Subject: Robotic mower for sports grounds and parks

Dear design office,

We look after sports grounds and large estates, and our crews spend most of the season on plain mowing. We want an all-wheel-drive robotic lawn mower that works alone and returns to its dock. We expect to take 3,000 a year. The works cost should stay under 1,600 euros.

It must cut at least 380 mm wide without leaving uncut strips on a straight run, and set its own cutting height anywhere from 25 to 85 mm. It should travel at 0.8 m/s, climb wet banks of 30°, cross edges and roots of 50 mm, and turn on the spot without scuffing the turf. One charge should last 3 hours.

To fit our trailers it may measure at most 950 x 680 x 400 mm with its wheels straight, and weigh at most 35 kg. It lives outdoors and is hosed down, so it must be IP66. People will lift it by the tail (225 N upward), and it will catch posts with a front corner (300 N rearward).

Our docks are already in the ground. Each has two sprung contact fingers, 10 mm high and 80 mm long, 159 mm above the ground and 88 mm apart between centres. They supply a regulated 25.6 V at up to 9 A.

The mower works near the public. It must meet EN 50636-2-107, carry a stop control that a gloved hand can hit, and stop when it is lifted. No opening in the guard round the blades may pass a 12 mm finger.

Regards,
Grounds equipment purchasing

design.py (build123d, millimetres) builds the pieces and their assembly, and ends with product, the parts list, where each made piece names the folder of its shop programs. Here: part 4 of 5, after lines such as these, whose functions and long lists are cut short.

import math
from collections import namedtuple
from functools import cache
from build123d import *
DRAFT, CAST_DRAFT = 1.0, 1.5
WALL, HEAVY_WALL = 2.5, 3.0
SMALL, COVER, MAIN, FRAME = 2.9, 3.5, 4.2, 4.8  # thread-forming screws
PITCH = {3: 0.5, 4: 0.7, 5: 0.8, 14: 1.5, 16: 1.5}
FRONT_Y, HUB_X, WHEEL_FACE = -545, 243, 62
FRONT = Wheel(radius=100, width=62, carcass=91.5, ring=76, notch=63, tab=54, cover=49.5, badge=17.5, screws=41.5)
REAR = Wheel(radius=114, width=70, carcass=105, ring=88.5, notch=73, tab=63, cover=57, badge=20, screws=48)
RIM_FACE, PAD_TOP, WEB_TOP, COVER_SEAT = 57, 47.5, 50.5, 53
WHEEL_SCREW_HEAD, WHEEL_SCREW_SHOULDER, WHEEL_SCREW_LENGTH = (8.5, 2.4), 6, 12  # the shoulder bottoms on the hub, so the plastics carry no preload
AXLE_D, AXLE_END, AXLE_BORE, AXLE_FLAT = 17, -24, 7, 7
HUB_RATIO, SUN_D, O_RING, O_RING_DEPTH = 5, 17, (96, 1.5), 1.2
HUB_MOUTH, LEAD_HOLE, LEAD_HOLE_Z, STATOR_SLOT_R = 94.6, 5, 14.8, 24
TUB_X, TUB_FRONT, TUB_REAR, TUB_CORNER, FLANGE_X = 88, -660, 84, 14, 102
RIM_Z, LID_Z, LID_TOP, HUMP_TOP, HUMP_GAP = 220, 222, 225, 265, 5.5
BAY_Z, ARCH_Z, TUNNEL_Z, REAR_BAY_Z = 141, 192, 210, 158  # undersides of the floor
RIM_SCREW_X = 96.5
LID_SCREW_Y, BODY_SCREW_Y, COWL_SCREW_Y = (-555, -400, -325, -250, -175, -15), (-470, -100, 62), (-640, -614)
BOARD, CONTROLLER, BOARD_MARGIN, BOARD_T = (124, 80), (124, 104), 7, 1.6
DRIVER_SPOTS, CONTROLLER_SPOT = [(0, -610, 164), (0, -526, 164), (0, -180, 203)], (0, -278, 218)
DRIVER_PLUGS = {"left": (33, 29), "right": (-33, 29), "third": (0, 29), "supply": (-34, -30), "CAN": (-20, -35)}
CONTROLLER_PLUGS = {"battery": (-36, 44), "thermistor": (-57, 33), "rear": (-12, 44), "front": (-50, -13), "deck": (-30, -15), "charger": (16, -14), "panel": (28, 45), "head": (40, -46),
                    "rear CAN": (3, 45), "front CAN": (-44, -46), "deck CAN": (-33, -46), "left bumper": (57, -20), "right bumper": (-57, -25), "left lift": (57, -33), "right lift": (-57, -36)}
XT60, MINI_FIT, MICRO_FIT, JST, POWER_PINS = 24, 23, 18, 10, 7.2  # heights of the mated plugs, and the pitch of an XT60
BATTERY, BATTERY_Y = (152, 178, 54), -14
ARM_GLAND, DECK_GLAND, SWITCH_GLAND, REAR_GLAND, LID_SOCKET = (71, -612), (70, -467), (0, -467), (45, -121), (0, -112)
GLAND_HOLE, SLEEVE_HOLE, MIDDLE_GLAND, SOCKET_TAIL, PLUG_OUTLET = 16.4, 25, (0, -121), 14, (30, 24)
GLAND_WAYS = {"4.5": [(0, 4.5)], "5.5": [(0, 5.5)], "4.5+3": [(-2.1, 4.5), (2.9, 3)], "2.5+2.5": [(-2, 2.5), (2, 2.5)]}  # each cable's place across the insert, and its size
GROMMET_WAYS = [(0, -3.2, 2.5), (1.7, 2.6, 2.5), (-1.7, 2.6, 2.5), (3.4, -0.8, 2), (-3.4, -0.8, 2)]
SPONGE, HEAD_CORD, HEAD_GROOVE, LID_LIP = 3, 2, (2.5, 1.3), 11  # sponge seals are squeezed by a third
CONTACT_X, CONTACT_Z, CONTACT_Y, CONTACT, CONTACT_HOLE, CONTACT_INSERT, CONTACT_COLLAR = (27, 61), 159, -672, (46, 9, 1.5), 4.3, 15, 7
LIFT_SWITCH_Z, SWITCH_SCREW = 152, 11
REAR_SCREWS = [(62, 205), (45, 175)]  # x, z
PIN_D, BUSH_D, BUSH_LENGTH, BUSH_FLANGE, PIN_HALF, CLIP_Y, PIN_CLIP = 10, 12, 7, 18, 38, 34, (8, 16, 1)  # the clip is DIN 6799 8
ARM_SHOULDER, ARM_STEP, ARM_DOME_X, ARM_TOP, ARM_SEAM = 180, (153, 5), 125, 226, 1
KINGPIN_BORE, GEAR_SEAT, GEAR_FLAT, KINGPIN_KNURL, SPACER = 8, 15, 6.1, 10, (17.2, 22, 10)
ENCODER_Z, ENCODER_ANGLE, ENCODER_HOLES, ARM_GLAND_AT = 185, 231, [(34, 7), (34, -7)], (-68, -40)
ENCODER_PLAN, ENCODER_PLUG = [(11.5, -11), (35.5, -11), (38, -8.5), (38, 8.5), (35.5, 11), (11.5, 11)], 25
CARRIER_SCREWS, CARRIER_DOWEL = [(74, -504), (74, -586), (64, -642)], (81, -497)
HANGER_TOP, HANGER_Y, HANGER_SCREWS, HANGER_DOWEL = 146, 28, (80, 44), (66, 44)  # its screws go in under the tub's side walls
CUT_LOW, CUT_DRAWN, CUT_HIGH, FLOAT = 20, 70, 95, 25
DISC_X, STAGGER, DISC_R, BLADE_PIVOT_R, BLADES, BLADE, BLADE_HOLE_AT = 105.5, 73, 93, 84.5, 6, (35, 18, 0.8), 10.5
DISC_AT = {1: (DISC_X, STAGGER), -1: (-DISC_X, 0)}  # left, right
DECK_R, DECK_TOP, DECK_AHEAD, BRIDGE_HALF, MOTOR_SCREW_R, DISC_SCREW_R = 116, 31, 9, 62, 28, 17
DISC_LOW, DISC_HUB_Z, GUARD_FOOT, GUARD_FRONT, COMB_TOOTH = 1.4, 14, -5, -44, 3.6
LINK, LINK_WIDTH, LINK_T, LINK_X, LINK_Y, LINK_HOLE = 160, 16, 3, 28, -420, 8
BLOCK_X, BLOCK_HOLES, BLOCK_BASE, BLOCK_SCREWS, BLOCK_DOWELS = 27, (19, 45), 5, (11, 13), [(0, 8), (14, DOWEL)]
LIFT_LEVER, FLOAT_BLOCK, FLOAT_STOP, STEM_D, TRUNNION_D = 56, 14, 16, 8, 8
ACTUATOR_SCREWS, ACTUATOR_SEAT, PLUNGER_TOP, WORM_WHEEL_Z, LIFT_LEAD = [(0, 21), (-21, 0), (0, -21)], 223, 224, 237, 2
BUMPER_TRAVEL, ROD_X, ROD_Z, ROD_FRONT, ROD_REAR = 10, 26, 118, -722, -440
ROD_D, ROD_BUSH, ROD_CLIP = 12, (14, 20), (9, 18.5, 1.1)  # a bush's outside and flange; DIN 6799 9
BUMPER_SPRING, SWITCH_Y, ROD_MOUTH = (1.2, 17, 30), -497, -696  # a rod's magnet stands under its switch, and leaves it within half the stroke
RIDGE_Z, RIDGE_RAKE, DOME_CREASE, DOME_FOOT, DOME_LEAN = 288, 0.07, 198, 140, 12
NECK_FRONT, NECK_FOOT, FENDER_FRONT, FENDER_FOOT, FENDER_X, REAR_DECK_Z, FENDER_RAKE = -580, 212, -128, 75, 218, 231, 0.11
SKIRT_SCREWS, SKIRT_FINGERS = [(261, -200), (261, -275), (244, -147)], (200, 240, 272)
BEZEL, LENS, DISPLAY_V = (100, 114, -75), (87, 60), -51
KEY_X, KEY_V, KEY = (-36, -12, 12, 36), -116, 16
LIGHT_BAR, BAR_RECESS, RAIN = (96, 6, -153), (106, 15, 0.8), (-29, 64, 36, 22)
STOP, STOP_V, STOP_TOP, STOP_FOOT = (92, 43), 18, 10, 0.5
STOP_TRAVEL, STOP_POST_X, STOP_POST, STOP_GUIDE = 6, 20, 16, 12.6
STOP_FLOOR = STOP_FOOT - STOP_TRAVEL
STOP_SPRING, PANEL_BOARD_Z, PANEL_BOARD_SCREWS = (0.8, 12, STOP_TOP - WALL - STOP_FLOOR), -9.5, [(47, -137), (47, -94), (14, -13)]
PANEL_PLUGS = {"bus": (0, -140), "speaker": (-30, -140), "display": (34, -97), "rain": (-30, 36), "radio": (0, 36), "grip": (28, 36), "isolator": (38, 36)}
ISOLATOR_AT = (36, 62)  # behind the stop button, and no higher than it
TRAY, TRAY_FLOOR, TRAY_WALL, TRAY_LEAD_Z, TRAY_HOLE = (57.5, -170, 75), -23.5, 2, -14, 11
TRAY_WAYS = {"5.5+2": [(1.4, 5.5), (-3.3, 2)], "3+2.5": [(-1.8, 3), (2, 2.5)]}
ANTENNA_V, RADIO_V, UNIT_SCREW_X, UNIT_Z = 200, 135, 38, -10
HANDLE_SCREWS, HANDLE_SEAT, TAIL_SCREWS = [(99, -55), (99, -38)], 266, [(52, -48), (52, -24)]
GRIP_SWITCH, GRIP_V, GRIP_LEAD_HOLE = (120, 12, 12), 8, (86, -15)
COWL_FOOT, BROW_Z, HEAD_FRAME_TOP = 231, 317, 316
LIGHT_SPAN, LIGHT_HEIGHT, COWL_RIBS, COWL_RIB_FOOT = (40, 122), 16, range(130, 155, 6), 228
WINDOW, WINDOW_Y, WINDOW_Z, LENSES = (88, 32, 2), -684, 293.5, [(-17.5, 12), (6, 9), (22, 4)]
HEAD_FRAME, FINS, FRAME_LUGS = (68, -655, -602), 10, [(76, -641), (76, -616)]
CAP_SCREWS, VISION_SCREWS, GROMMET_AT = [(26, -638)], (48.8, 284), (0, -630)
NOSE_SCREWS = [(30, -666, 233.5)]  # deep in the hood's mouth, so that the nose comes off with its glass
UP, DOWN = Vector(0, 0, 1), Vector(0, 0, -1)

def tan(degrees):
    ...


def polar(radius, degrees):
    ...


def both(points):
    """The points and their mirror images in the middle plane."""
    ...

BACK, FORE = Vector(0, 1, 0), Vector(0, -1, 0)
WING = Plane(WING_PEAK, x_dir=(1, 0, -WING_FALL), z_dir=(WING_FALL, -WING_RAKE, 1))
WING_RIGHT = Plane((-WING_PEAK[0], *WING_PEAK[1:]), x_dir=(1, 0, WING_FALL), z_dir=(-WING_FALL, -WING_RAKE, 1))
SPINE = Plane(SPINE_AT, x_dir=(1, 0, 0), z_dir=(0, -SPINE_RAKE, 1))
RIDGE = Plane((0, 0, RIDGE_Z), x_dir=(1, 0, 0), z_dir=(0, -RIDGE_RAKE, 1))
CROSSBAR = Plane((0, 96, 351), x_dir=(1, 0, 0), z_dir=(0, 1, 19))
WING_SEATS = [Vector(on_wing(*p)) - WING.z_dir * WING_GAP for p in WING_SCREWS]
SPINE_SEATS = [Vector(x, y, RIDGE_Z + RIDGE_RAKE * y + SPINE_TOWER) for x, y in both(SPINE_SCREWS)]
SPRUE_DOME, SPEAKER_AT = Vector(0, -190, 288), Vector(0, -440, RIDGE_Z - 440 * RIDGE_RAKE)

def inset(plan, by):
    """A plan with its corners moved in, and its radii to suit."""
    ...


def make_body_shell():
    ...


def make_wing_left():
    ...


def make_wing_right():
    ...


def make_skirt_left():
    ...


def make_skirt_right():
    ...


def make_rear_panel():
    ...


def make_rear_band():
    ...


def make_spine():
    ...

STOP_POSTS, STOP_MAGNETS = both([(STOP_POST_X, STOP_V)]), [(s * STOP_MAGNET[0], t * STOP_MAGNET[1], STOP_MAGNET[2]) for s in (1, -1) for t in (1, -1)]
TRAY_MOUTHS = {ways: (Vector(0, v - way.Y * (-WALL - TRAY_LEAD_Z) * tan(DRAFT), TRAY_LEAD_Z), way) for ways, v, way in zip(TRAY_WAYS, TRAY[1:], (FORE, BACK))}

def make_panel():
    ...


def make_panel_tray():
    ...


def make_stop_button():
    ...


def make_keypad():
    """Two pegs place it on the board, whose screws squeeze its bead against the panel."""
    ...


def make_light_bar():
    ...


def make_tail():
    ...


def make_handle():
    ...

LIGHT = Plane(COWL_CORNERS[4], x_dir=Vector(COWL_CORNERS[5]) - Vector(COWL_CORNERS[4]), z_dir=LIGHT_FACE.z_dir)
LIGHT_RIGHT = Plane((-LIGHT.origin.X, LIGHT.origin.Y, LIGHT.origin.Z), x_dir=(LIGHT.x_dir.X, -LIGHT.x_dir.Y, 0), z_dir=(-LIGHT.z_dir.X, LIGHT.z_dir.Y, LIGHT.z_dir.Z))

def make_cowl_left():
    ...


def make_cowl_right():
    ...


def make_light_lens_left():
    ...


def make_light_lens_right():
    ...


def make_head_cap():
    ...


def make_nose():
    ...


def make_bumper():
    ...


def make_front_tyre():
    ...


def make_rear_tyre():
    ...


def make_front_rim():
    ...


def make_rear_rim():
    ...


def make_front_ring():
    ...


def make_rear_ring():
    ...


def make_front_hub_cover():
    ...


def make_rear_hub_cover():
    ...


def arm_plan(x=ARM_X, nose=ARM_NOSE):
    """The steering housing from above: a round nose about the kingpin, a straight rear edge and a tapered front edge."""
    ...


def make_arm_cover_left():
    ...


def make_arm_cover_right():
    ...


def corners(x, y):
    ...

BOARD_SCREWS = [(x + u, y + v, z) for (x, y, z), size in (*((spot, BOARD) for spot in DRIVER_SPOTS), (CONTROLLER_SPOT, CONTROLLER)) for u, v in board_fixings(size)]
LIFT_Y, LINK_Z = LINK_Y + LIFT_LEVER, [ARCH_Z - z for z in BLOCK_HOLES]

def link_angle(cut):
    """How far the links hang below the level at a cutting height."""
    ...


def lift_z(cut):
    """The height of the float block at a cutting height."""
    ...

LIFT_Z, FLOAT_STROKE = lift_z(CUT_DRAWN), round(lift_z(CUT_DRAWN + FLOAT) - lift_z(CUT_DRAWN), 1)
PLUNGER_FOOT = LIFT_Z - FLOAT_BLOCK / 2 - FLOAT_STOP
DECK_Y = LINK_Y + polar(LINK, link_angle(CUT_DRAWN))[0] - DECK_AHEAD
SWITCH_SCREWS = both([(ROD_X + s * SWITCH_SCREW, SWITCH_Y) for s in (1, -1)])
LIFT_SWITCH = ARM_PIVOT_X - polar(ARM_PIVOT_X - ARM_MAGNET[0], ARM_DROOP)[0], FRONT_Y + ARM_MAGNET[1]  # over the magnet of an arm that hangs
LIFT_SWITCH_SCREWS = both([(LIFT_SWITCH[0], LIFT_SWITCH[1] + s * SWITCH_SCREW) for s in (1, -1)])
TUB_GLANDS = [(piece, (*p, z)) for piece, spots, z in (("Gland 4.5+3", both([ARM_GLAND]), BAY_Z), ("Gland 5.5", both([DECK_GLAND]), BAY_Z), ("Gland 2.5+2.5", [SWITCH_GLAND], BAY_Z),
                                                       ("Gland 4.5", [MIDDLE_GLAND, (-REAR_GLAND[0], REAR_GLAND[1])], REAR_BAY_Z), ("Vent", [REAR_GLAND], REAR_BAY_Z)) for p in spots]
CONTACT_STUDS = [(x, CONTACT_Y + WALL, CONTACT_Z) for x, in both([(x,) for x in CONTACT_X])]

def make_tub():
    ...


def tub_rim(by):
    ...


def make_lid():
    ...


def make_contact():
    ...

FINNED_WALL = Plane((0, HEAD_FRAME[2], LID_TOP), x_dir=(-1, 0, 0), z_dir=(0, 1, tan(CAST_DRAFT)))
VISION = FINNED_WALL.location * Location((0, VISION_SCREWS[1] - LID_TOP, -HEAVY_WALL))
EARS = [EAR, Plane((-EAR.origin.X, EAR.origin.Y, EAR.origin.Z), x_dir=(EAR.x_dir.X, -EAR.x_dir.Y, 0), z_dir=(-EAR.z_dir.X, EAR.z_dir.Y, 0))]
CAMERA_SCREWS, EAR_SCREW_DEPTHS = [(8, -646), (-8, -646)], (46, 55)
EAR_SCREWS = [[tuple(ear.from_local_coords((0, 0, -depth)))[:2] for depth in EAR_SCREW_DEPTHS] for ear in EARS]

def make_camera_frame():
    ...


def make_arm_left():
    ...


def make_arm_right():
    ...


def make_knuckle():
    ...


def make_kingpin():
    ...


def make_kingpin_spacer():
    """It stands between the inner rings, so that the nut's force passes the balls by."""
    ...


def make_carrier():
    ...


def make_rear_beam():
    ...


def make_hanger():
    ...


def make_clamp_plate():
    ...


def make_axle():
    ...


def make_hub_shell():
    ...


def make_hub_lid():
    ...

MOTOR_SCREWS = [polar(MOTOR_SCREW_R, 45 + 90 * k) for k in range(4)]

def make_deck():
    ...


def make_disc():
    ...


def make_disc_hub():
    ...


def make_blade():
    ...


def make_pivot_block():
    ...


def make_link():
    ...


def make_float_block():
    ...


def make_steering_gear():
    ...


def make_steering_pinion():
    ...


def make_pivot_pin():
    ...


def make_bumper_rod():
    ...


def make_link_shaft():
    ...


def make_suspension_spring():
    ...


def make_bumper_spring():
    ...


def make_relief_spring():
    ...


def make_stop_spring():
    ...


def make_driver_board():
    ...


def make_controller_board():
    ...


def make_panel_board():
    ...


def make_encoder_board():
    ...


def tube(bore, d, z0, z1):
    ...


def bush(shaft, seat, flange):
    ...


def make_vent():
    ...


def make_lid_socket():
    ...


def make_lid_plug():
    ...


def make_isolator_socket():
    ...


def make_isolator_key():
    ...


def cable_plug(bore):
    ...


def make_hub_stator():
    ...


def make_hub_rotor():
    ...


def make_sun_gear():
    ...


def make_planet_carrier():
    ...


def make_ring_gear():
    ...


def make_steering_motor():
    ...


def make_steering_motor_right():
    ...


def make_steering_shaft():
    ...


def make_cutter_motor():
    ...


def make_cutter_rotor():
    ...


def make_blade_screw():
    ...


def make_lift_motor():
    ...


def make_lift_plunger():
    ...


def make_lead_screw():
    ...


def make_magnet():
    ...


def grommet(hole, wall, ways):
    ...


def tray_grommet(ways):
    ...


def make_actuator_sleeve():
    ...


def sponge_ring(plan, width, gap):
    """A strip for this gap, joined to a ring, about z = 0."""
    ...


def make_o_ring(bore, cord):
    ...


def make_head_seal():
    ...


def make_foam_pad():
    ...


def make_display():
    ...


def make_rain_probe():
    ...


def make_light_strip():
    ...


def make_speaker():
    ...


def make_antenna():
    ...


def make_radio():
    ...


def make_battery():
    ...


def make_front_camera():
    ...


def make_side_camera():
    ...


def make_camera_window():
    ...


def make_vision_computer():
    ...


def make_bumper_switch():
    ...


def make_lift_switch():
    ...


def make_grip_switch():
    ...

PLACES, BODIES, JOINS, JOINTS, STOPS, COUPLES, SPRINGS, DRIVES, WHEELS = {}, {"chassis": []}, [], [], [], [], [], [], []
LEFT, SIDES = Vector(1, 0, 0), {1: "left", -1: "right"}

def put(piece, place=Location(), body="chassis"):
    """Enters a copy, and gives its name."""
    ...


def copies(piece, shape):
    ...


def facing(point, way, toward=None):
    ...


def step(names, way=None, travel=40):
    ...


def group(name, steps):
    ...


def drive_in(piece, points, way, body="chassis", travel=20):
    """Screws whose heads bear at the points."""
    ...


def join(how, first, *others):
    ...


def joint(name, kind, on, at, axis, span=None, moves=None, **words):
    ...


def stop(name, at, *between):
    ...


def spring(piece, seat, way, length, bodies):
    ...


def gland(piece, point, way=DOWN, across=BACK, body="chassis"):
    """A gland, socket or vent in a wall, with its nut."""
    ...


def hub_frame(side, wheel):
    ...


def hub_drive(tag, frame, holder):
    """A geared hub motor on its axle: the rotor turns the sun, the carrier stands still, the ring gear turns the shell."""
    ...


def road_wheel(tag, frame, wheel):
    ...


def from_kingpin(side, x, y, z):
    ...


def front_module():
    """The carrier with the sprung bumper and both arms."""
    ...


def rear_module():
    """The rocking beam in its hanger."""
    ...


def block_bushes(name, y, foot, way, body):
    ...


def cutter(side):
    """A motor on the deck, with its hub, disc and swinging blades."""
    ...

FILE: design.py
def deck_module():
    """The deck on its parallelogram; the upper links ride on the float block."""
    angle, top, pivot_y = link_angle(CUT_DRAWN), CUT_DRAWN + DECK_TOP, DECK_Y + DECK_AHEAD
    along = Vector(0, *polar(1, -angle))
    deck, low, high = put("Deck", Pos(0, DECK_Y, CUT_DRAWN), "deck"), put("Pivot block", Pos(0, pivot_y, top), "deck"), put("Pivot block", facing((0, LINK_Y, ARCH_Z), DOWN, LEFT))
    rider = put("Float block", facing((0, LIFT_Y, LIFT_Z), LEFT, UP), "float")
    ends = {body: [Vector(0, LINK_Y, z) + along * reach for reach in (0, LINK)] for body, z in zip(("upper link", "lower link"), LINK_Z)}
    shafts = {body: [put("Link shaft", facing(p, LEFT), body) for p in ends[body]] for body in ends}
    for body, (root, _) in ends.items():
        joint(body, "hinge", "chassis", root, LEFT)
    joint("deck", "hinge", "upper link", ends["upper link"][1], LEFT)

    def plates(side):
        links = [put("Link", facing(root + LEFT * (side * LINK_X - LINK_T * (side < 0)), LEFT, along), body) for body, (root, _) in ends.items()]
        for link, pair in zip(links, shafts.values()):
            join("press", link, *pair)  # on their knurls
        return step(links, LEFT * side, 10)

    def screws(side, end):
        return [drive_in("Locking screw M5x12", [ends[body][end] + LEFT * side * (LINK_X + LINK_T)], LEFT * side, body, 15) for body in ends]

    deck_end = group("deck block", [step(low), *block_bushes(low, pivot_y, top, 1, "deck"), step([pair[1] for pair in shafts.values()], LEFT, 60)])
    linkage = group("linkage", [step(high), *block_bushes(high, LINK_Y, ARCH_Z, -1, "chassis"), step([pair[0] for pair in shafts.values()], LEFT, 60), plates(1), *screws(1, 0),
                                step("@deck block", -LEFT, 20), *screws(1, 1), step(rider, -LEFT, 10), plates(-1), *screws(-1, 0), *screws(-1, 1)])
    left, right = cutter(1), cutter(-1)
    return [deck_end, linkage, left[0], right[0], group("deck module", [step(deck), *left[1:], *right[1:], step("@linkage", UP, 60),
            drive_in("Screw 4.8x16", [(x, pivot_y + y, top + BLOCK_BASE) for x, y in corners(*BLOCK_SCREWS)], UP, "deck")])]


def lift():
    """The actuator's steps in the tub, and those that hang the float block on its plunger."""
    place, foot = Pos(0, LIFT_Y), Vector(0, LIFT_Y, PLUNGER_FOOT)
    motor, screw, plunger = put("Lift motor", place), put("Lead screw", place, "lead screw"), put("Lift plunger", place, "lift")
    buffer = put("Float stop", Pos(foot), "lift")
    joint("lift", "slide", "chassis", (0, LIFT_Y, ARCH_Z), UP, [round(lift_z(cut) - LIFT_Z, 1) for cut in (CUT_LOW, CUT_HIGH)])
    joint("lead screw", "hinge", "chassis", (0, LIFT_Y, ARCH_Z), UP)
    joint("float", "slide", "lift", (0, LIFT_Y, LIFT_Z), UP, (0, FLOAT_STROKE))
    stop("float", 0, "Float block-1", buffer)
    stop("float", FLOAT_STROKE, "Float block-1", plunger)
    COUPLES.append({"follows": "lead screw", "drive": "lift", "ratio": -360 / LIFT_LEAD, "between": [screw, plunger], "unit": True})
    DRIVES.append({"joint": "lift", "by": [motor, plunger], "rated": 300, "peak": 450, "speed": 5})
    return ([step(put("Actuator sleeve", Pos(0, LIFT_Y, ARCH_Z)), UP, 35), step([motor, screw, plunger], UP, 90), drive_in("Screw 3.5x10", [(x, LIFT_Y + y, ACTUATOR_SEAT + 2.5) for x, y in ACTUATOR_SCREWS], UP)],
            [step(buffer, DOWN, 20), step(spring("Relief spring", foot, UP, FLOAT_STOP, ("lift", "float")), DOWN, 20), step(put("Washer 4x20", Pos(foot - UP * 1.5), "lift"), DOWN, 10),
             drive_in("Locking screw M4x10", [foot - UP * 1.5], DOWN, "lift")])


def tub_module(actuator):
    """The sealed tub with everything that is fitted before the running gear."""
    tub, panel, band = put("Tub"), put("Rear panel"), put("Rear band")
    inserts = [put("Contact insert", facing(p, FORE)) for p in CONTACT_STUDS]
    battery = put("Battery", Pos(0, BATTERY_Y, REAR_BAY_Z + HEAVY_WALL))
    pads = [put("Foam pad", Pos(0, BATTERY_Y + y, REAR_BAY_Z + HEAVY_WALL + BATTERY[2])) for y in (-50, 50)]
    join("press", tub, *inserts)  # knurled and set with heat
    join("glue", panel, band)
    join("glue", battery, *pads)
    inside = lambda z: TUB_REAR - HEAVY_WALL - (RIM_Z - z + COVER) * tan(DRAFT)
    boards = [*(put("Driver board", Pos(spot)) for spot in DRIVER_SPOTS), put("Controller board", Pos(CONTROLLER_SPOT))]
    return [step(tub), step(inserts, FORE, 18), *(s for piece, p in TUB_GLANDS for s in gland(piece, p, across=BACK if p[0] else LEFT)), step(panel, BACK), step(band, BACK, 5),
            drive_in("Seal screw 3.5x13", [(x, inside(z), z) for x, z in both(REAR_SCREWS)], FORE), *actuator,
            step([put("Lift switch", Location((*p, LIFT_SWITCH_Z), 90)) for p in both([LIFT_SWITCH])], UP, 75), drive_in("Screw 3.5x10", [(*p, LIFT_SWITCH_Z + WALL) for p in LIFT_SWITCH_SCREWS], UP),
            step(boards, UP, 60), drive_in("Screw 2.9x9.5", [(x, y, z + BOARD_T) for x, y, z in BOARD_SCREWS], UP),
            step(battery, UP, 65), step(pads, UP, 10)]


def running_gear(float_steps):
    return [step([put("Bumper switch", Pos(s * ROD_X, SWITCH_Y, BAY_Z)) for s in SIDES], DOWN), drive_in("Screw 3.5x10", [(x, y, BAY_Z - WALL) for x, y in SWITCH_SCREWS], DOWN),
            step("@deck module", DOWN, 100), drive_in("Screw 4.8x16", [(x, LINK_Y + y, ARCH_Z - BLOCK_BASE) for x, y in corners(*BLOCK_SCREWS)], DOWN), *float_steps,
            step("@front module", DOWN, 100), drive_in("Screw 4.8x16", [(x, y, BAY_Z - 5) for x, y in both(CARRIER_SCREWS)], DOWN),
            step("@rear module", DOWN, 120), drive_in("Screw 4.8x16", [(x, y, HANGER_TOP - 5) for x, y in corners(*HANGER_SCREWS)], DOWN)]


def lid_module():
    """The lid with the head on it."""
    frame, lid, top = put("Camera frame"), put("Lid"), HEAD_FRAME_TOP
    bung, gasket = put("Grommet", Pos(*GROMMET_AT, top)), put("Gasket", Pos(0, 0, (RIM_Z + LID_Z) / 2))
    join("press", frame, bung)
    join("press", lid, gasket)  # stretched over the lid's lip
    head = [step(frame), step(bung, UP, 10), step(put("Vision computer", VISION), -FINNED_WALL.y_dir, 90),
            drive_in("Seal screw M3x8", [(VISION * Pos(s * VISION_SCREWS[0], 0, HEAVY_WALL)).position for s in SIDES], FINNED_WALL.z_dir),
            step([put("Front camera"), *(put("Side camera", ear.location) for ear in EARS)], UP),
            drive_in("Cap screw M3x8", [(x, y, top + 1.5) for x, y in (*CAMERA_SCREWS, *EAR_SCREWS[0], *EAR_SCREWS[1])], UP),
            step(put("Head cap"), UP, 70), drive_in("Seal screw 3.5x13", [(x, y, top - 5) for x, y in both(CAP_SCREWS)], DOWN)]
    return [group("head", head), group("lid module", [step(lid), *gland("Lid socket", (*LID_SOCKET, HUMP_TOP), UP, LEFT), step(put("Head seal"), UP, 10), step("@head", UP, 20),
                                                      drive_in("Seal screw M4x12", [(x, y, LID_Z) for x, y in both(FRAME_LUGS)], DOWN), step(gasket, DOWN, 30)]),
            step("@lid module", UP, 60), drive_in("Screw 4.2x16", [(x, y, LID_TOP) for x, y in both([(RIM_SCREW_X, y) for y in LID_SCREW_Y])], UP)]


def strip_frame(side):
    return (LIGHT if side > 0 else LIGHT_RIGHT).location * Pos(side * (sum(LIGHT_SPAN) / 2 - 2), 11, -WALL - 1.5)

def face_module():
    """Cowls with their lights, the nose, its charging contacts and the camera window."""
    nose, window = put("Nose"), put("Camera window")
    join("glue", nose, window)
    steps = [group("nose unit", [step(nose), step(window, FORE, 25)]), step("@nose unit", FORE, 60),
             step([put("Contact", facing((s * sum(CONTACT_X) / 2, CONTACT_Y, CONTACT_Z), FORE, LEFT)) for s in SIDES], FORE),
             drive_in("Button screw M4x12", [(x, CONTACT_Y - CONTACT[2], z) for x, _, z in CONTACT_STUDS], FORE),
             drive_in("Cap screw M3x8", [(x, y - WALL, z) for x, y, z in both(NOSE_SCREWS)], FORE, travel=45)]
    for side, hand in SIDES.items():
        frame = LIGHT if side > 0 else LIGHT_RIGHT
        cowl, lens, strip = put(f"Cowl {hand}"), put(f"Light lens {hand}", frame.location), put("Light strip", strip_frame(side))
        join("glue", lens, cowl, strip)
        steps += [group(f"{hand} cowl", [step(cowl), step(lens, -frame.z_dir, 6), step(strip, -frame.z_dir, 5)]), step(f"@{hand} cowl", LEFT * side, 150)]
    return [*steps, drive_in("Screw 4.2x19", [(x, y, RIM_Z - HEAVY_WALL) for x, y in both([(RIM_SCREW_X, y) for y in COWL_SCREW_Y])], DOWN)]


def on_panel(x, v, z):
    return SPINE.from_local_coords((x, v, z))


def spine_module():
    """The control panel in the spine, with the antenna and the radios under its tail."""
    up, at = SPINE.z_dir, lambda x, v, z=0: SPINE.location * Pos(x, v, z)
    spine, panel, button = put("Spine", at(0, 0)), put("Panel", at(0, 0)), put("Stop button", at(0, STOP_V), "stop button")
    magnets, bar = [put("Magnet", at(x, STOP_V + v, z), "stop button") for x, v, z in STOP_MAGNETS], put("Light bar", at(0, LIGHT_BAR[2]))
    display, probe, tray = put("Display", at(0, DISPLAY_V)), put("Rain probe", at(*RAIN[:2])), put("Panel tray", at(0, 0))
    bungs = {put(f"Grommet {ways}", SPINE.location * facing(mouth, way, LEFT)): SPINE.y_dir * way.Y for ways, (mouth, way) in TRAY_MOUTHS.items()}
    join("glue", panel, spine, bar, display, probe, tray)
    join("press", tray, *bungs)
    join("glue", button, *magnets)  # south poles down
    joint("stop button", "slide", "chassis", on_panel(STOP_POST_X, STOP_V, STOP_FLOOR - WALL), -up, (0, STOP_TRAVEL))
    stop("stop button", STOP_TRAVEL, button, panel)
    posts = [on_panel(s * STOP_POST_X, STOP_V, -STOP_POST - 1.2) for s in SIDES]
    controls = [step(panel), step([display, probe], up, 12), step(put("Isolator socket", at(*ISOLATOR_AT)), up, 16),
                step(put("Gland nut", facing(on_panel(*ISOLATOR_AT, -WALL), -up, LEFT)), -up, 12), step(bar, -up, 10), step(put("Keypad", at(0, KEY_V)), -up, 15),
                step(spring("Stop spring", on_panel(0, STOP_V, STOP_FLOOR), up, STOP_SPRING[2], ("chassis", "stop button")), up, 10), step("@button", up, 20),
                step(put("Panel board", at(0, 0, PANEL_BOARD_Z - BOARD_T)), -up, 10), drive_in("Screw 2.9x9.5", [on_panel(x, v, PANEL_BOARD_Z - BOARD_T) for x, v in both(PANEL_BOARD_SCREWS)], -up),
                step("@tray", -up, 25), step([put("Washer 5x15", facing(p, up), "stop button") for p in posts], -up, 12), drive_in("Screw 3.5x10", posts, -up, "stop button")]
    units = both([(UNIT_SCREW_X, ANTENNA_V), (UNIT_SCREW_X, RADIO_V)])
    return [group("button", [step(button), step(magnets, -up, 18)]), group("tray", [step(tray), *(step(name, way, 6) for name, way in bungs.items())]), group("controls", controls),
            group("spine module", [step(spine), step("@controls", up, 30), step([put("Antenna", at(0, ANTENNA_V, UNIT_Z)), put("Radio", at(0, RADIO_V, UNIT_Z))], -up),
                                   drive_in("Screw 3.5x10", [on_panel(x, v, UNIT_Z - WALL) for x, v in units], -up)])]


def body_module():
    """The body shell with skirts, wings, tail, handle and spine."""
    shell, speaker = put("Body shell"), put("Speaker", facing(SPEAKER_AT, RIDGE.z_dir))
    handle, grip = put("Handle"), put("Grip switch", CROSSBAR.location * Pos(0, GRIP_V, -HEAVY_WALL))
    join("glue", shell, speaker)
    join("glue", handle, grip)
    steps = [step(shell), step(speaker, UP, 10), step([put(f"Skirt {hand}") for hand in SIDES.values()], DOWN, 20),
             drive_in("Screw 3.5x10", [(x, y, DOME_FOOT + HEAVY_WALL) for x, y in both(SKIRT_SCREWS)], UP)]
    for side, frame in ((1, WING), (-1, WING_RIGHT)):
        seats = [Vector(side * p.X, p.Y, p.Z) - frame.z_dir * HEAVY_WALL for p in WING_SEATS]
        steps += [step(put(f"Wing {SIDES[side]}", frame.location), frame.z_dir, 60), drive_in("Screw 3.5x10", seats, -frame.z_dir)]
    steps += [step(put("Tail"), UP, 60), drive_in("Screw 3.5x10", [(x, y, REAR_DECK_Z - HEAVY_WALL) for x, y in both(TAIL_SCREWS)], DOWN),
              step("@handle unit", UP, 110), drive_in("Screw 4.8x16", [(x, y, HANDLE_SEAT - HEAVY_WALL) for x, y in both(HANDLE_SCREWS)], DOWN),
              step("@spine module", SPINE.z_dir, 70), drive_in("Screw 4.2x16", [p - SPINE.z_dir * HEAVY_WALL for p in SPINE_SEATS], -SPINE.z_dir)]
    # The spine's lead is long enough to be plugged into the lid while the body is held above it; the plug then rises through the shell.
    return [*spine_module(), group("handle unit", [step(handle), step(grip, DOWN, 20)]), group("body", steps), step(put("Lid plug", Pos(*LID_SOCKET, HUMP_TOP)), UP, 10), step("@body", UP, 200),
            *(drive_in("Screw 4.2x19" if y < 0 else "Screw 4.2x16", both([(RIM_SCREW_X, y, RIM_Z - (HEAVY_WALL if y < 0 else WALL - 0.1))]), DOWN) for y in BODY_SCREW_Y)]


def order_of_work():
    stations = [(f"{end} {hand}", hub_frame(side, wheel), wheel, f"{hand} knuckle" if wheel is FRONT else "rear beam") for end, wheel in (("front", FRONT), ("rear", REAR)) for side, hand in SIDES.items()]
    hubs = [s for tag, frame, _, holder in stations for s in hub_drive(tag, frame, holder)]
    actuator, float_steps = lift()
    return [*hubs, *front_module(), *rear_module(), *deck_module(), *tub_module(actuator), *running_gear(float_steps), *lid_module(), *face_module(), *body_module(),
            *(s for tag, frame, wheel, _ in stations for s in road_wheel(tag, frame, wheel)),
            step(put("Isolator key", SPINE.location * Pos(*ISOLATOR_AT)), SPINE.z_dir, 12)]


# ---------------------------------------------------------------- cables
# A motor's lead is threaded with its crimped contacts bare; they click into the plug's housing inside the tub.
BEND, LANE_Z, PANEL_PLUG_MOUTH = 3.3, 214, 5  # a bend's radius in diameters; the leads run down the tub at this level
DECK_LOOP_Z = 65  # the cutters' leads hang low enough to follow the deck to its top in an easy bend


def lead(d, *route, finish="black rubber"):
    """A cable along straight runs, bent at each corner. A body's name in the route says what carries the corners after it."""
    body, turns = "chassis", []
    for item in route:
        if isinstance(item, str):
            body = item
        else:
            turns.append((body, Vector(item)))
    ways = [(b - a).normalized() for (_, a), (_, b) in zip(turns, turns[1:])]
    through = [[*turns[0], ways[0]]]
    for (body, corner), before, after in zip(turns[1:], ways, ways[1:]):
        leg = BEND * d * tan(before.get_angle(after) / 2)
        through += [[body, corner - before * leg, before], [body, corner + after * leg, after]] if leg > 0.5 else [[body, corner, after]]
    return {"d": d, "finish": finish, "through": [*through, [*turns[-1], ways[-1]]]}


def rising(spot, plug, height, d, shift=0, z=0):
    """From a socket on a board straight up, until the lead has room to bend above its plug."""
    x, y, foot = spot[0] + plug[0] + shift, spot[1] + plug[1], spot[2] + BOARD_T
    return [(x, y, foot), (x, y, max(z, math.ceil(foot + height + BEND * d)))]


def driver_plug(number, name, *sizes, **more):
    return rising(DRIVER_SPOTS[number], DRIVER_PLUGS[name], *sizes, **more)


def controller_plug(name, *sizes, **more):
    return rising(CONTROLLER_SPOT, CONTROLLER_PLUGS[name], *sizes, **more)


def onward(route, *spots):
    """The route, carried on at the level that it ends at."""
    return [*route, *((x, y, route[-1][2]) for x, y in spots)]


def down_the_tub(x):
    """Past the lift actuator, and down under the lid's flat part."""
    return [(x, -385, 240), (x, -440, LANE_Z)]


def in_tray(x, v):
    return on_panel(x, v, TRAY_LEAD_Z)


def panel_plug(name, way, shift=0):
    """Its lead leaves along the board, toward the rear or the front."""
    x, v = PANEL_PLUGS[name]
    return in_tray(x + shift, v + way * PANEL_PLUG_MOUTH)


def motor_leads(side):
    hand, spot = SIDES[side], lambda *p: from_kingpin(side, *p)
    at = lambda x, y, z: (side * x, y, z)
    arm, knuckle, cross_hole = f"{hand} arm", f"{hand} knuckle", HUB_X + LEAD_HOLE_Z

    def into_arm(route, shift, low):
        """Down through the tub's gland, round a hanging loop, and up through the arm's."""
        x, y = ARM_GLAND_AT
        return [*onward(route, (side * ARM_GLAND[0], ARM_GLAND[1] + shift)), at(ARM_GLAND[0], ARM_GLAND[1] + shift, low), arm, spot(x, y + shift, low)]

    def cores(body, y, z):
        """The three phases, out through the axle's cross hole and the stator's slot to the windings; the sensor wires lie beside them"""
        return [lead(1.4, body, at(cross_hole - 8, y + v, z + u), at(cross_hole + u, y + v, z + u), at(cross_hole + u, y + v, z - STATOR_SLOT_R)) for u, v in (polar(0.85, a) for a in (0, 120, 240))]

    (x, y), ((thick, _), (thin, _)) = ARM_GLAND_AT, GLAND_WAYS["4.5+3"]
    outlet, sensor = (DECK_Y + DISC_AT[side][1] - 42, CUT_DRAWN + DECK_TOP + 22), polar(ENCODER_PLUG, ENCODER_ANGLE)
    steering = driver_plug(0, "third", MICRO_FIT, 3) if side > 0 else onward(driver_plug(1, "third", MICRO_FIT, 3), (-55, -530))
    to_beam = [(*REAR_GLAND, 215), (*MIDDLE_GLAND, 185), (*MIDDLE_GLAND, 118), (0, -70, 95)] if side > 0 else [at(*REAR_GLAND, 100)]
    return [lead(4.5, *into_arm(driver_plug(0, hand, MINI_FIT, 4.5), thick, 94), spot(x, y + thick, 214), spot(0, 0, 214), knuckle, spot(0, 0, FRONT.radius), at(cross_hole - 8, FRONT_Y, FRONT.radius)),
            lead(3, *into_arm(steering, thin, 100), spot(x, y + thin, 168), spot(-55, -27, 178.7)),
            lead(2, arm, spot(*sensor, ENCODER_Z + BOARD_T), spot(*sensor, 204), spot(-28, -3, 202)),
            lead(4.5, *onward(driver_plug(2, hand, MINI_FIT, 4.5), (side * REAR_GLAND[0], REAR_GLAND[1])), *to_beam, "rear beam", at(50, 0, 86), at(92, 0, REAR.radius), at(cross_hole - 8, 0, REAR.radius)),
            lead(5.5, *onward(driver_plug(1, hand, MINI_FIT, 5.5), (side * DECK_GLAND[0], DECK_GLAND[1])), at(*DECK_GLAND, DECK_LOOP_Z), "deck", at(DISC_X, outlet[0] - 70, outlet[1]), at(DISC_X, *outlet)),
            *cores(knuckle, FRONT_Y, FRONT.radius), *cores("rear beam", 0, REAR.radius)]


def head_leads():
    def into_frame(way):
        """Down through the grommet to the vision computer."""
        x, y = (a + b for a, b in zip(GROMMET_AT, GROMMET_WAYS[way]))
        z = 292 + 4 * GROMMET_WAYS[way][1]
        return [(x, y, 326), (x, y, z), (x, computer_y(z - 6), z - 6)]

    computer_y = lambda z: HEAD_FRAME[2] - (z - LID_TOP) * tan(CAST_DRAFT) - HEAVY_WALL - 14
    leads = [lead(2.5, (-25, -660, WINDOW_Z + 4), (-25, -657.5, WINDOW_Z + 10), (-25, -657.5, 326), *into_frame(0)),
             lead(4.5, (10, computer_y(255), 255), (10, -638, 255), (10, -638, LANE_Z), (64, -570, LANE_Z), *down_the_tub(64)[::-1], *onward(controller_plug("head", JST, 4.5), (64, -345))[::-1])]
    for side, ear in zip(SIDES, EARS):
        back = strip_frame(side) * Pos(0, 0, -3)
        leads += [lead(2.5, ear.from_local_coords((side * 8, 10, -24)), (side * 50, -622, 326), *into_frame(1 + (side < 0))),
                  lead(2, back.position, (back * Pos(0, 0, -8)).position, (side * 112, -653, 243), (side * 71, -650, 252), (side * 70, -648, 324), (side * 40, -627, 326), *into_frame(3 + (side < 0)))]
    return leads


def panel_leads():
    (bus, _), (speaker, _), (radio, _), (grip, _) = (way for ways in TRAY_WAYS.values() for way in ways)
    (x, y), outlet = LID_SOCKET, HUMP_TOP + PLUG_OUTLET[1]
    on_ridge = lambda x, y: (x, y, RIDGE_Z + RIDGE_RAKE * y + 4)
    in_handle = [(*GRIP_LEAD_HOLE, 321), (*GRIP_LEAD_HOLE, 291), (92, 8, 309), (95, 24, 316), (94.2, 50, 328), (91, 60, 332), (85, 72, 335.5), (84, 84, 338), (76, 100, 341), (GRIP_SWITCH[0] / 2, 104, 342)]
    return [lead(5.5, *onward(controller_plug("panel", JST, 5.5), (16, -190), (12, -168)), (6, -140, 232), (x, y, 232), (x, y, HUMP_TOP - SOCKET_TAIL)),
            # a service loop of 600 lies on the shell
            lead(5.5, panel_plug("bus", -1, bus), in_tray(bus, -300), on_ridge(50, -497), on_ridge(50, -160), (50, y, outlet), (x + PLUG_OUTLET[0], y, outlet)),
            lead(3, panel_plug("radio", 1, radio), in_tray(radio, RADIO_V - 22)),
            lead(2.5, panel_plug("grip", 1), in_tray(PANEL_PLUGS["grip"][0], 50), in_tray(grip, 58), in_tray(grip, 88), in_tray(52, 96), (52, GRIP_LEAD_HOLE[1], 321), *in_handle),
            lead(2.5, on_panel(0, ANTENNA_V - 22, UNIT_Z - 6), on_panel(0, RADIO_V + 22, UNIT_Z - 6)),
            lead(2, on_panel(35, DISPLAY_V, -4), on_panel(47, DISPLAY_V, -4), in_tray(47, -66), in_tray(PANEL_PLUGS["display"][0], -80), panel_plug("display", 1)),
            lead(2, on_panel(*RAIN[:2], -8), on_panel(*RAIN[:2], TRAY_LEAD_Z - 1), panel_plug("rain", 1)),
            lead(2, on_panel(*ISOLATOR_AT, -8), on_panel(*ISOLATOR_AT, TRAY_LEAD_Z - 1), panel_plug("isolator", 1)),
            lead(2, panel_plug("speaker", -1), in_tray(PANEL_PLUGS["speaker"][0], -152), in_tray(speaker, -158), in_tray(speaker, -185), SPEAKER_AT + (-28, 28, 8), SPEAKER_AT + (-10, 6, 3))]


def supply_leads():
    """Each is a red and a black wire between XT60 plugs: 6 mm2 from the pack, 4 mm2 to the drivers. CAN has a twisted pair of its own, with the standby rail as a third core."""
    leads, pack = [], BATTERY_Y - BATTERY[1] / 2
    for side, finish in ((1, "red plastic"), (-1, "black rubber")):
        pin_ = {"shift": side * POWER_PINS / 2}
        source, sink = (lambda name, d=3.5: controller_plug(name, XT60, d, **pin_)), (lambda number, z: driver_plug(number, "supply", XT60, 3.5, z=z, **pin_)[::-1])
        battery, front, deck = -60 + 2.5 * side, -51 + 2 * side, -37 + 2 * side
        leads += [lead(4, *onward(source("battery", 4), (battery, -210 + 2 * side), (battery, -122)), (battery, -122, 195), (battery, pack, 195), finish=finish),
                  lead(3.5, *source("rear"), *sink(2, source("rear")[1][2]), finish=finish),
                  lead(3.5, *onward(source("front"), (front, -305)), *down_the_tub(front), (front, -600, LANE_Z), *sink(0, LANE_Z), finish=finish),
                  lead(3.5, *onward(source("deck"), (deck, -307)), *down_the_tub(deck), (deck, -520, LANE_Z), *sink(1, LANE_Z), finish=finish)]
    can = lambda name: controller_plug(f"{name} CAN", JST, 2.5)
    return [*leads, lead(2, *onward(controller_plug("thermistor", JST, 2), (-68, -215), (-68, -122)), (-68, -122, 195), (-68, pack, 195)),
            lead(2.5, *can("rear"), *driver_plug(2, "CAN", JST, 2.5, z=can("rear")[1][2])[::-1]),
            lead(2.5, *can("front"), *down_the_tub(-44), (-44, -590, LANE_Z), (-20, -615, LANE_Z), *driver_plug(0, "CAN", JST, 2.5, z=LANE_Z)[::-1]),
            lead(2.5, *can("deck"), *down_the_tub(-30), (-30, -500, LANE_Z), *driver_plug(1, "CAN", JST, 2.5, z=LANE_Z)[::-1])]


def switch_leads(side):
    hand, (x, y), lane = SIDES[side], LIFT_SWITCH, 50 if side > 0 else -62
    way, low, high = GLAND_WAYS["2.5+2.5"][side > 0][0], LIFT_SWITCH_Z - 3, BAY_Z - 10
    return [lead(2.5, (side * (ROD_X - 6), SWITCH_Y, high), (side * 9, SWITCH_Y, high), (side * 9, SWITCH_Y, 92), *((way, SWITCH_GLAND[1], z) for z in (92, LANE_Z)), (lane - side * 20, SWITCH_GLAND[1], LANE_Z + 4),
                 (lane, -450, LANE_Z + 4), *down_the_tub(lane)[:1], *onward(controller_plug(f"{hand} bumper", JST, 2.5, z=238 if side > 0 else 243), (lane, -322))[::-1]),
            lead(2.5, (side * (x + 4.5), y, low), (side * 69, y, low), (side * 69, y, LANE_Z), *down_the_tub(side * 69)[::-1], *onward(controller_plug(f"{hand} lift", JST, 2.5), (side * 69, -328))[::-1])]


def harness():
    leads = [lead(3, *onward(driver_plug(2, "third", MICRO_FIT, 3), (68, -205)), (68, -335, 226), (68, LIFT_Y, 226), (42.5, LIFT_Y, 226))]
    for side in SIDES:
        x, lane = side * CONTACT_X[0], 57 + 2 * side
        leads += [lead(3, (x, CONTACT_Y + WALL + CONTACT_INSERT, CONTACT_Z), (x, -474, CONTACT_Z - 2), (x, -474, 203), (lane, -432 + 6 * (side < 0), 203), (lane, -385, 244),
                       *onward(controller_plug("charger", MINI_FIT, 3, shift=2.1 * side), (lane, -330 + 2 * side))[::-1], finish="red plastic" if side > 0 else "black rubber"),
                  *switch_leads(side), *motor_leads(side)]
    return [*leads, *supply_leads(), *head_leads(), *panel_leads()]


# ---------------------------------------------------------------- list of parts
ORANGE, BLACK, GREY, CAST_BLACK = "#f5812a plastic", "#1c1d1f plastic", "#3a3c3f plastic", "#222326 paint"
MADE = [  # material, finish, pieces
    ("ASA", ORANGE, "Wing left, Wing right, Cowl left, Cowl right, Head cap, Front ring, Rear ring"),
    ("ASA", BLACK, "Body shell, Spine, Panel, Panel tray, Tail, Arm cover left, Arm cover right"),
    ("ASA", GREY, "Nose, Rear panel, Front hub cover, Rear hub cover"),
    ("ASA", "#d8232a plastic", "Stop button"),
    ("PP", BLACK, "Skirt left, Skirt right"),
    ("PP-GF30", GREY, "Bumper"),
    ("PP-GF30", BLACK, "Tub, Lid, Deck"),
    ("PA6-GF30", BLACK, "Handle, Front rim, Rear rim, Disc"),
    ("PC", "#060607 plastic", "Rear band"),
    ("PC", "#3a3fd0 plastic", "Light bar"),
    ("PC", "white plastic", "Light lens left, Light lens right"),
    ("silicone", "#2a2b2d plastic", "Keypad"),
    ("rubber NR", "#2f3032 plastic", "Front tyre, Rear tyre"),
    ("aluminium A380", CAST_BLACK, "Camera frame, Arm left, Arm right, Knuckle, Carrier, Rear beam, Hanger, Pivot block, Hub shell, Hub lid"),
    ("alloy steel 42CrMo4", "zinc steel", "Kingpin, Axle"),
    ("alloy steel 42CrMo4", "nickel", "Bumper rod"),
    ("stainless steel 303", "stainless steel", "Pivot pin, Link shaft, Float block, Kingpin spacer"),
    ("aluminium 6061-T6", "aluminium", "Disc hub"),
    ("sintered steel", "steel", "Steering gear, Steering pinion"),
    ("steel C45", "zinc steel", "Link, Clamp plate"),
    ("brass C260", "nickel", "Contact"),
    ("stainless steel 420", "stainless steel", "Blade"),
    ("stainless steel 304", "stainless steel", "Suspension spring, Bumper spring, Relief spring, Stop spring"),
    ("FR4", "green plastic", "Driver board, Controller board, Panel board, Encoder board"),
]
PIECES = {name: {"folder": name.lower().replace(" ", "_"), "material": material, "finish": finish} for material, finish, names in MADE for name in names.split(", ")}
for name in ("Front ring", "Rear ring"):
    PIECES[name]["set"] = True


def tapped(d, starts, way, depth, male=False):
    return [{"male": male, "d": d, "pitch": PITCH[d], "from": Vector(p), "to": Vector(p) + Vector(way) * depth} for p in starts]


def shank(d, length, pitch):
    return [{"male": True, "d": d, "pitch": pitch, "from": (0, 0, 0), "to": (0, 0, -length)}]


def unit(name, grams, finish=BLACK, material="ABS", **words):
    return {"bought": name, "grams": grams, "finish": finish, "material": material, **words}


GLAND_THREAD, COUPLING = shank(16, 8, PITCH[16]), {"d": 16, "pitch": 0.75, "from": (0, 0, 4), "to": (0, 0, 12)}
HUB_MOTOR, HUB_GEARS = "frameless outer-rotor brushless motor 88 x 16, 24 V 60 W, with Hall sensors and a slotted stator hub", "planetary reducer 5:1, ring 94 with knurled rim"
CUTTER, ACTUATOR = "sealed brushless motor 72 x 36, 21.6 V 180 W 2800 rpm, 10 A", "lead screw actuator 24 V 10 W 300 N, stroke 32, with worm gear, pulse counter and home switch"
for hand in SIDES.values():
    gearmotor = f"DC motor 24 V 20 W with self-locking worm gearbox 150:1, 2.2 N m 45 rpm, {hand} hand"
    PIECES |= {f"Steering motor {hand}": unit(gearmotor, 260, "zinc steel", "steel"), f"Steering shaft {hand}": unit(gearmotor, 13, "steel", "steel")}
PIECES |= {
    "Hub stator": unit(HUB_MOTOR, 400, "copper", "steel"), "Hub rotor": unit(HUB_MOTOR, 270, "steel", "steel"),
    "Sun gear": unit(HUB_GEARS, 15, "steel", "steel"), "Planet carrier": unit(HUB_GEARS, 150, "steel", "steel"), "Ring gear": unit(HUB_GEARS, 160, "steel", "steel"),
    "Cutter motor": unit(CUTTER, 520, CAST_BLACK, "aluminium", threads=tapped(4, MOTOR_SCREWS, UP, 9)),
    "Cutter rotor": unit(CUTTER, 150, "steel", "steel", threads=tapped(5, [(0, 0, 14.5)], UP, 12.5)),
    "Lift motor": unit(ACTUATOR, 190, "zinc steel", "steel"), "Lead screw": unit(ACTUATOR, 10, "steel", "steel"),
    "Lift plunger": unit(ACTUATOR, 55, "stainless steel", "stainless steel", threads=tapped(4, [(0, 0, PLUNGER_FOOT)], UP, 11)),
    "Battery": unit("lithium-ion pack 6S5P 21.6 V 25 Ah 540 Wh with protection board, thermistor and keyed plug", 2600),
    "Front camera": unit("sealed camera and time-of-flight module 5 V 3 W, IP67", 70, "#0c0d10 plastic", "aluminium"),
    "Side camera": unit("sealed wide-angle camera module 5 V 1 W, IP67", 25, "#0c0d10 plastic"),
    "Camera window": unit("cover glass 88 x 32 x 2 with three lens ports", 13, "#060607 plastic", "glass"),
    "Vision computer": unit("vision computer module 12 V 10 W in a conduction-cooled case", 190, "aluminium", "aluminium", threads=tapped(3, [(s * VISION_SCREWS[0], 0, 0) for s in SIDES], DOWN, 8)),
    "Display": unit("3.5 inch LCD module 5 V 1 W with bonded cover glass", 55, "#060607 plastic", "glass"),
    "Rain probe": unit("two-electrode rain probe", 5),
    "Light strip": unit("sealed white LED strip 66 x 10, 12 V 1 W", 4, "white plastic", "PC"),
    "Speaker": unit("sealed speaker 40, 8 ohm 2 W", 22),
    "Antenna": unit("sealed active multi-band GNSS antenna 3.3 V", 110),
    "Radio": unit("sealed RTK receiver with 4G, Wi-Fi and Bluetooth 12 V 3 W", 75),
    "Bumper switch": unit("sealed flange Hall switch 5 V, 20 mT, 15 long", 8), "Lift switch": unit("sealed flange Hall switch 5 V, 20 mT, push-pull, 10 long", 6),
    "Grip switch": unit("sealed self-adhesive safety edge 120 x 12 x 12, normally closed, 10 N", 16, "black rubber"),
    "Lid socket": unit("panel socket M16, 12 poles, keyed, IP67", 18, "nickel", "brass", threads=[*GLAND_THREAD, {**COUPLING, "male": True}]),
    "Lid plug": unit("right-angle cable plug M16, 12 poles, keyed, IP67", 25, threads=[{**COUPLING, "male": False}]),
    "Isolator socket": unit("low panel socket M16, 3 poles, IP67 with or without its key", 13, "nickel", "brass", threads=[*GLAND_THREAD, {**COUPLING, "to": (0, 0, 8), "male": True}]),
    "Isolator key": unit("screwed isolator key M16 that joins 3 poles, IP67", 3, ORANGE, threads=[{**COUPLING, "to": (0, 0, 8), "male": False}]),
    **{piece: unit(f"flanged polymer plain bearing {size} x 8", 1, "#d8c98a plastic", "acetal") for piece, size in (("Bush", "10 x 12"), ("Rod bush", "12 x 14"))},
    "Hub seal": unit("shaft seal 17 x 28 x 5", 4, "black rubber", "rubber NBR"), "Kingpin seal": unit("shaft seal 20 x 35 x 5", 6, "black rubber", "rubber NBR"),
    "Ring magnet": unit("diametric ring magnet 20 x 12 x 6", 9, "nickel", "steel"),
    "Float stop": unit("rubber buffer sleeve 14 x 8 x 16", 2, "black rubber", "rubber NBR"),
    "Grommet": unit("five-way cable grommet for a hole of 14 in a wall of 5", 1, "black rubber", "rubber EPDM"),
    **{f"Grommet {ways}": unit(f"two-way cable grommet {ways} for a hole of 11 in a wall of 2", 1, "black rubber", "rubber EPDM") for ways in TRAY_WAYS},
    "Actuator sleeve": unit("flanged grommet 25 x 21 x 4.5", 1, "black rubber", "rubber EPDM"), "Hub O-ring": {"bought": "ORING {}x{}".format(*O_RING), "finish": "black rubber"},
    **{piece: unit(f"gasket of closed-cell EPDM foam {section}, joined to a ring", grams, "black rubber", "EPDM foam")
       for piece, section, grams in (("Gasket", "strip 3 x 3", 7), ("Arm gasket", "strip 2 x 1.5, self-adhesive", 1), ("Head seal", "cord 2", 1))},
    **{piece: unit(f"cable sealing plug {bore} x 4.5 x 8", 1, "black rubber", "rubber EPDM") for piece, bore in (("Axle plug", AXLE_BORE), ("Kingpin plug", KINGPIN_BORE))},
    "Lead sleeve": unit("rubber cable sleeve 3.8 x 5.2 x 3.5", 0.1, "black rubber", "rubber EPDM"),
    "Foam pad": unit("self-adhesive foam pad 120 x 40 x 9.5", 6, "dark grey plastic", "foam"),
    "Blade screw": unit("shoulder screw M4, shoulder 6 x 1.6, with locking patch", 2, "stainless steel", "stainless steel", threads=tapped(4, [(0, 0, DISC_LOW)], UP, 5.5, male=True)),
    "Washer 5x15": unit("washer ISO 7093 5", 1.5, "stainless steel", "stainless steel"), "Washer 4x20": unit("mudguard washer 4.3 x 20 x 1.5", 3.5, "stainless steel", "stainless steel"),
    "Wheel screw M4x12": unit("button head shoulder screw M4x12, shoulder 6 x 5.5, with locking patch", 2.5, "blackened steel", "stainless steel",
                              threads=tapped(4, [(0, 0, PAD_TOP - COVER_SEAT)], DOWN, WHEEL_SCREW_LENGTH + PAD_TOP - COVER_SEAT, male=True)),
    "Kingpin nut": unit("thin hexagon nut ISO 8675 M14 x 1.5", 12, "zinc steel", "steel", threads=tapped(14, [(0, 0, 0)], UP, 7)),
    **{f"Gland {cables}": unit(f"cable gland M16 x 1.5, IP68, with a sealing insert for {cables}", 8, material="PA6", threads=GLAND_THREAD) for cables in GLAND_WAYS},
    "Vent": unit("pressure vent M16 x 1.5 with PTFE membrane, IP68", 4, material="PA6", threads=GLAND_THREAD),
    "Gland nut": unit("gland lock nut M16 x 1.5", 3, "nickel", "brass", threads=tapped(16, [(0, 0, 0)], UP, 4)),
    "Contact insert": unit("closed-end knurled brass insert M4 x 15, sealing, with collar 7 x 2.5 and solder cup", 2, "brass", "brass", threads=tapped(4, [(0, 0, WALL)], DOWN, 12)),
    **{f"Seal screw {size}": unit(f"{kind} {size} with an O-ring under its head", 1, "blackened steel", "stainless steel", threads=shank(d, length, pitch))
       for size, kind, d, length, pitch in (("3.5x10", "thread-forming screw", COVER, 10, -1.6), ("3.5x13", "thread-forming screw", COVER, 13, -1.6),
                                            ("M3x8", "socket cap screw", 3, 8, PITCH[3]), ("M4x12", "button head screw", 4, 12, PITCH[4]))},
    "Locking screw M5x12": unit("button head screw ISO 7380 M5x12 with locking patch", 2.5, "stainless steel", "stainless steel", threads=shank(5, 12, PITCH[5])),
    "Locking screw M4x10": unit("socket cap screw ISO 4762 M4x10 with locking patch", 1.7, "stainless steel", "stainless steel", threads=shank(4, 10, PITCH[4])),
    **{piece: {"bought": f"DIN6799 {clip[0]}", "finish": "blackened steel"} for piece, clip in (("E-clip", PIN_CLIP), ("Rod clip", ROD_CLIP))},
    **{f"Bearing {size} {ring}": unit(f"BEARING {size} 2RS", round(grams * share), "steel", "steel")
       for size, grams in (("6903", 18), ("6802", 7), ("6800", 5), ("6003", 39)) for ring, share in (("inner", 0.4), ("outer", 0.6))},
    **{f"Screw {size}": {"bought": f"TAPPING {size}", "finish": "blackened steel"} for size in ("2.9x9.5", "3.5x10", "4.2x16", "4.2x19", "4.8x16")},
    **{name: {"bought": standard} for name, standard in (
        ("Sunk screw M3x10", "ISO10642 M3x10"), ("Cap screw M3x8", "ISO4762 M3x8"), ("Cap screw M4x10", "ISO4762 M4x10"), ("Cap screw M5x12", "ISO4762 M5x12"),
        ("Button screw M4x12", "ISO7380 M4x12"), ("Insert M4x6", "INSERT M4x6"), ("Bump stop", "FOOT 14x3"), ("Magnet", "MAGNET 6x3"))},
}


if __name__ == "__main__":
    order = order_of_work()
    assembly = Compound(children=[
        *copies("Tub", make_tub()),  # Tub
        *copies("Lid", make_lid()),  # Lid
        *copies("Deck", make_deck()),  # Deck
        *copies("Gasket", sponge_ring(tub_rim(0.6), SPONGE, LID_Z - RIM_Z)),  # Gasket
        *copies("Arm gasket", sponge_ring(inset(arm_plan(), 0.4), 2, ARM_SEAM)),  # Arm gasket
        *copies("Hub O-ring", make_o_ring(*O_RING)),  # Hub O-ring
        *copies("Axle plug", cable_plug(AXLE_BORE)),  # Axle plug
        *copies("Lead sleeve", tube(3.8, LEAD_HOLE + 0.2, AXLE_BORE / 2, AXLE_BORE / 2 + 3.5)),  # Lead sleeve
        *copies("Kingpin plug", cable_plug(KINGPIN_BORE)),  # Kingpin plug
        *copies("Vent", make_vent()),  # Vent
        *copies("Lid socket", make_lid_socket()),  # Lid socket
        *copies("Lid plug", make_lid_plug()),  # Lid plug
        *copies("Isolator socket", make_isolator_socket()),  # Isolator socket
        *copies("Isolator key", make_isolator_key()),  # Isolator key
        *copies("Body shell", make_body_shell()),  # Body shell
        *copies("Wing left", make_wing_left()),  # Wing left
        *copies("Wing right", make_wing_right()),  # Wing right
        *copies("Skirt left", make_skirt_left()),  # Skirt left

        *copies("Skirt right", make_skirt_right()),  # Skirt right
        *copies("Rear panel", make_rear_panel()),  # Rear panel
        *copies("Rear band", make_rear_band()),  # Rear band
        *copies("Spine", make_spine()),  # Spine
        *copies("Panel", make_panel()),  # Panel
        *copies("Panel tray", make_panel_tray()),  # Panel tray
        *copies("Stop button", make_stop_button()),  # Stop button
        *copies("Keypad", make_keypad()),  # Keypad
        *copies("Light bar", make_light_bar()),  # Light bar
        *copies("Tail", make_tail()),  # Tail
        *copies("Handle", make_handle()),  # Handle
        *copies("Cowl left", make_cowl_left()),  # Cowl left
        *copies("Cowl right", make_cowl_right()),  # Cowl right
        *copies("Light lens left", make_light_lens_left()),  # Light lens left
        *copies("Light lens right", make_light_lens_right()),  # Light lens right
        *copies("Head cap", make_head_cap()),  # Head cap
        *copies("Nose", make_nose()),  # Nose
        *copies("Bumper", make_bumper()),  # Bumper
        *copies("Front tyre", make_front_tyre()),  # Front tyre
        *copies("Rear tyre", make_rear_tyre()),  # Rear tyre
        *copies("Front rim", make_front_rim()),  # Front rim
        *copies("Rear rim", make_rear_rim()),  # Rear rim
        *copies("Front ring", make_front_ring()),  # Front ring
        *copies("Rear ring", make_rear_ring()),  # Rear ring
        *copies("Front hub cover", make_front_hub_cover()),  # Front hub cover
        *copies("Rear hub cover", make_rear_hub_cover()),  # Rear hub cover
        *copies("Arm cover left", make_arm_cover_left()),  # Arm cover left
        *copies("Arm cover right", make_arm_cover_right()),  # Arm cover right
        *copies("Disc", make_disc()),  # Disc
        *copies("Camera frame", make_camera_frame()),  # Camera frame
        *copies("Arm left", make_arm_left()),  # Arm left
        *copies("Arm right", make_arm_right()),  # Arm right
        *copies("Knuckle", make_knuckle()),  # Knuckle
        *copies("Carrier", make_carrier()),  # Carrier
        *copies("Rear beam", make_rear_beam()),  # Rear beam
        *copies("Hanger", make_hanger()),  # Hanger
        *copies("Pivot block", make_pivot_block()),  # Pivot block
        *copies("Hub shell", make_hub_shell()),  # Hub shell
        *copies("Hub lid", make_hub_lid()),  # Hub lid
        *copies("Kingpin", make_kingpin()),  # Kingpin
        *copies("Kingpin spacer", make_kingpin_spacer()),  # Kingpin spacer
        *copies("Axle", make_axle()),  # Axle
        *copies("Pivot pin", make_pivot_pin()),  # Pivot pin
        *copies("Bumper rod", make_bumper_rod()),  # Bumper rod
        *copies("Link shaft", make_link_shaft()),  # Link shaft
        *copies("Disc hub", make_disc_hub()),  # Disc hub
        *copies("Float block", make_float_block()),  # Float block
        *copies("Steering gear", make_steering_gear()),  # Steering gear
        *copies("Steering pinion", make_steering_pinion()),  # Steering pinion
        *copies("Link", make_link()),  # Link
        *copies("Clamp plate", make_clamp_plate()),  # Clamp plate
        *copies("Contact", make_contact()),  # Contact
        *copies("Blade", make_blade()),  # Blade
        *copies("Suspension spring", make_suspension_spring()),  # Suspension spring
        *copies("Bumper spring", make_bumper_spring()),  # Bumper spring
        *copies("Relief spring", make_relief_spring()),  # Relief spring
        *copies("Stop spring", make_stop_spring()),  # Stop spring
        *copies("Driver board", make_driver_board()),  # Driver board
        *copies("Controller board", make_controller_board()),  # Controller board
        *copies("Panel board", make_panel_board()),  # Panel board
        *copies("Encoder board", make_encoder_board()),  # Encoder board
        *copies("Hub stator", make_hub_stator()),  # Hub stator
        *copies("Hub rotor", make_hub_rotor()),  # Hub rotor
        *copies("Sun gear", make_sun_gear()),  # Sun gear
        *copies("Planet carrier", make_planet_carrier()),  # Planet carrier
        *copies("Ring gear", make_ring_gear()),  # Ring gear
        *copies("Cutter motor", make_cutter_motor()),  # Cutter motor
        *copies("Cutter rotor", make_cutter_rotor()),  # Cutter rotor
        *copies("Lift motor", make_lift_motor()),  # Lift motor
        *copies("Lead screw", make_lead_screw()),  # Lead screw
        *copies("Lift plunger", make_lift_plunger()),  # Lift plunger
        *copies("Battery", make_battery()),  # Battery
        *copies("Front camera", make_front_camera()),  # Front camera
        *copies("Side camera", make_side_camera()),  # Side camera
        *copies("Camera window", make_camera_window()),  # Camera window
        *copies("Vision computer", make_vision_computer()),  # Vision computer
        *copies("Display", make_display()),  # Display
        *copies("Rain probe", make_rain_probe()),  # Rain probe
        *copies("Light strip", make_light_strip()),  # Light strip
        *copies("Speaker", make_speaker()),  # Speaker
        *copies("Antenna", make_antenna()),  # Antenna
        *copies("Radio", make_radio()),  # Radio
        *copies("Bumper switch", make_bumper_switch()),  # Bumper switch
        *copies("Lift switch", make_lift_switch()),  # Lift switch
        *copies("Grip switch", make_grip_switch()),  # Grip switch
        *copies("Bush", bush(PIN_D, BUSH_D, BUSH_FLANGE)),  # Bush
        *copies("Rod bush", bush(ROD_D, *ROD_BUSH)),  # Rod bush
        *copies("Magnet", make_magnet()),  # Magnet
        *copies("Grommet", grommet(14, 5, GROMMET_WAYS)),  # Grommet
        *copies("Grommet 5.5+2", tray_grommet("5.5+2")),  # Grommet 5.5+2
        *copies("Grommet 3+2.5", tray_grommet("3+2.5")),  # Grommet 3+2.5
        *copies("Actuator sleeve", make_actuator_sleeve()),  # Actuator sleeve
        *copies("Head seal", make_head_seal()),  # Head seal
        *copies("Foam pad", make_foam_pad()),  # Foam pad
        *copies("Blade screw", make_blade_screw()),  # Blade screw
        *copies("Steering motor right", make_steering_motor_right()),  # Steering motor right
        *copies("Steering motor left", make_steering_motor()),  # Steering motor left
        *copies("Steering shaft left", make_steering_shaft()),  # Steering shaft left
        *copies("Steering shaft right", make_steering_shaft()),  # Steering shaft right
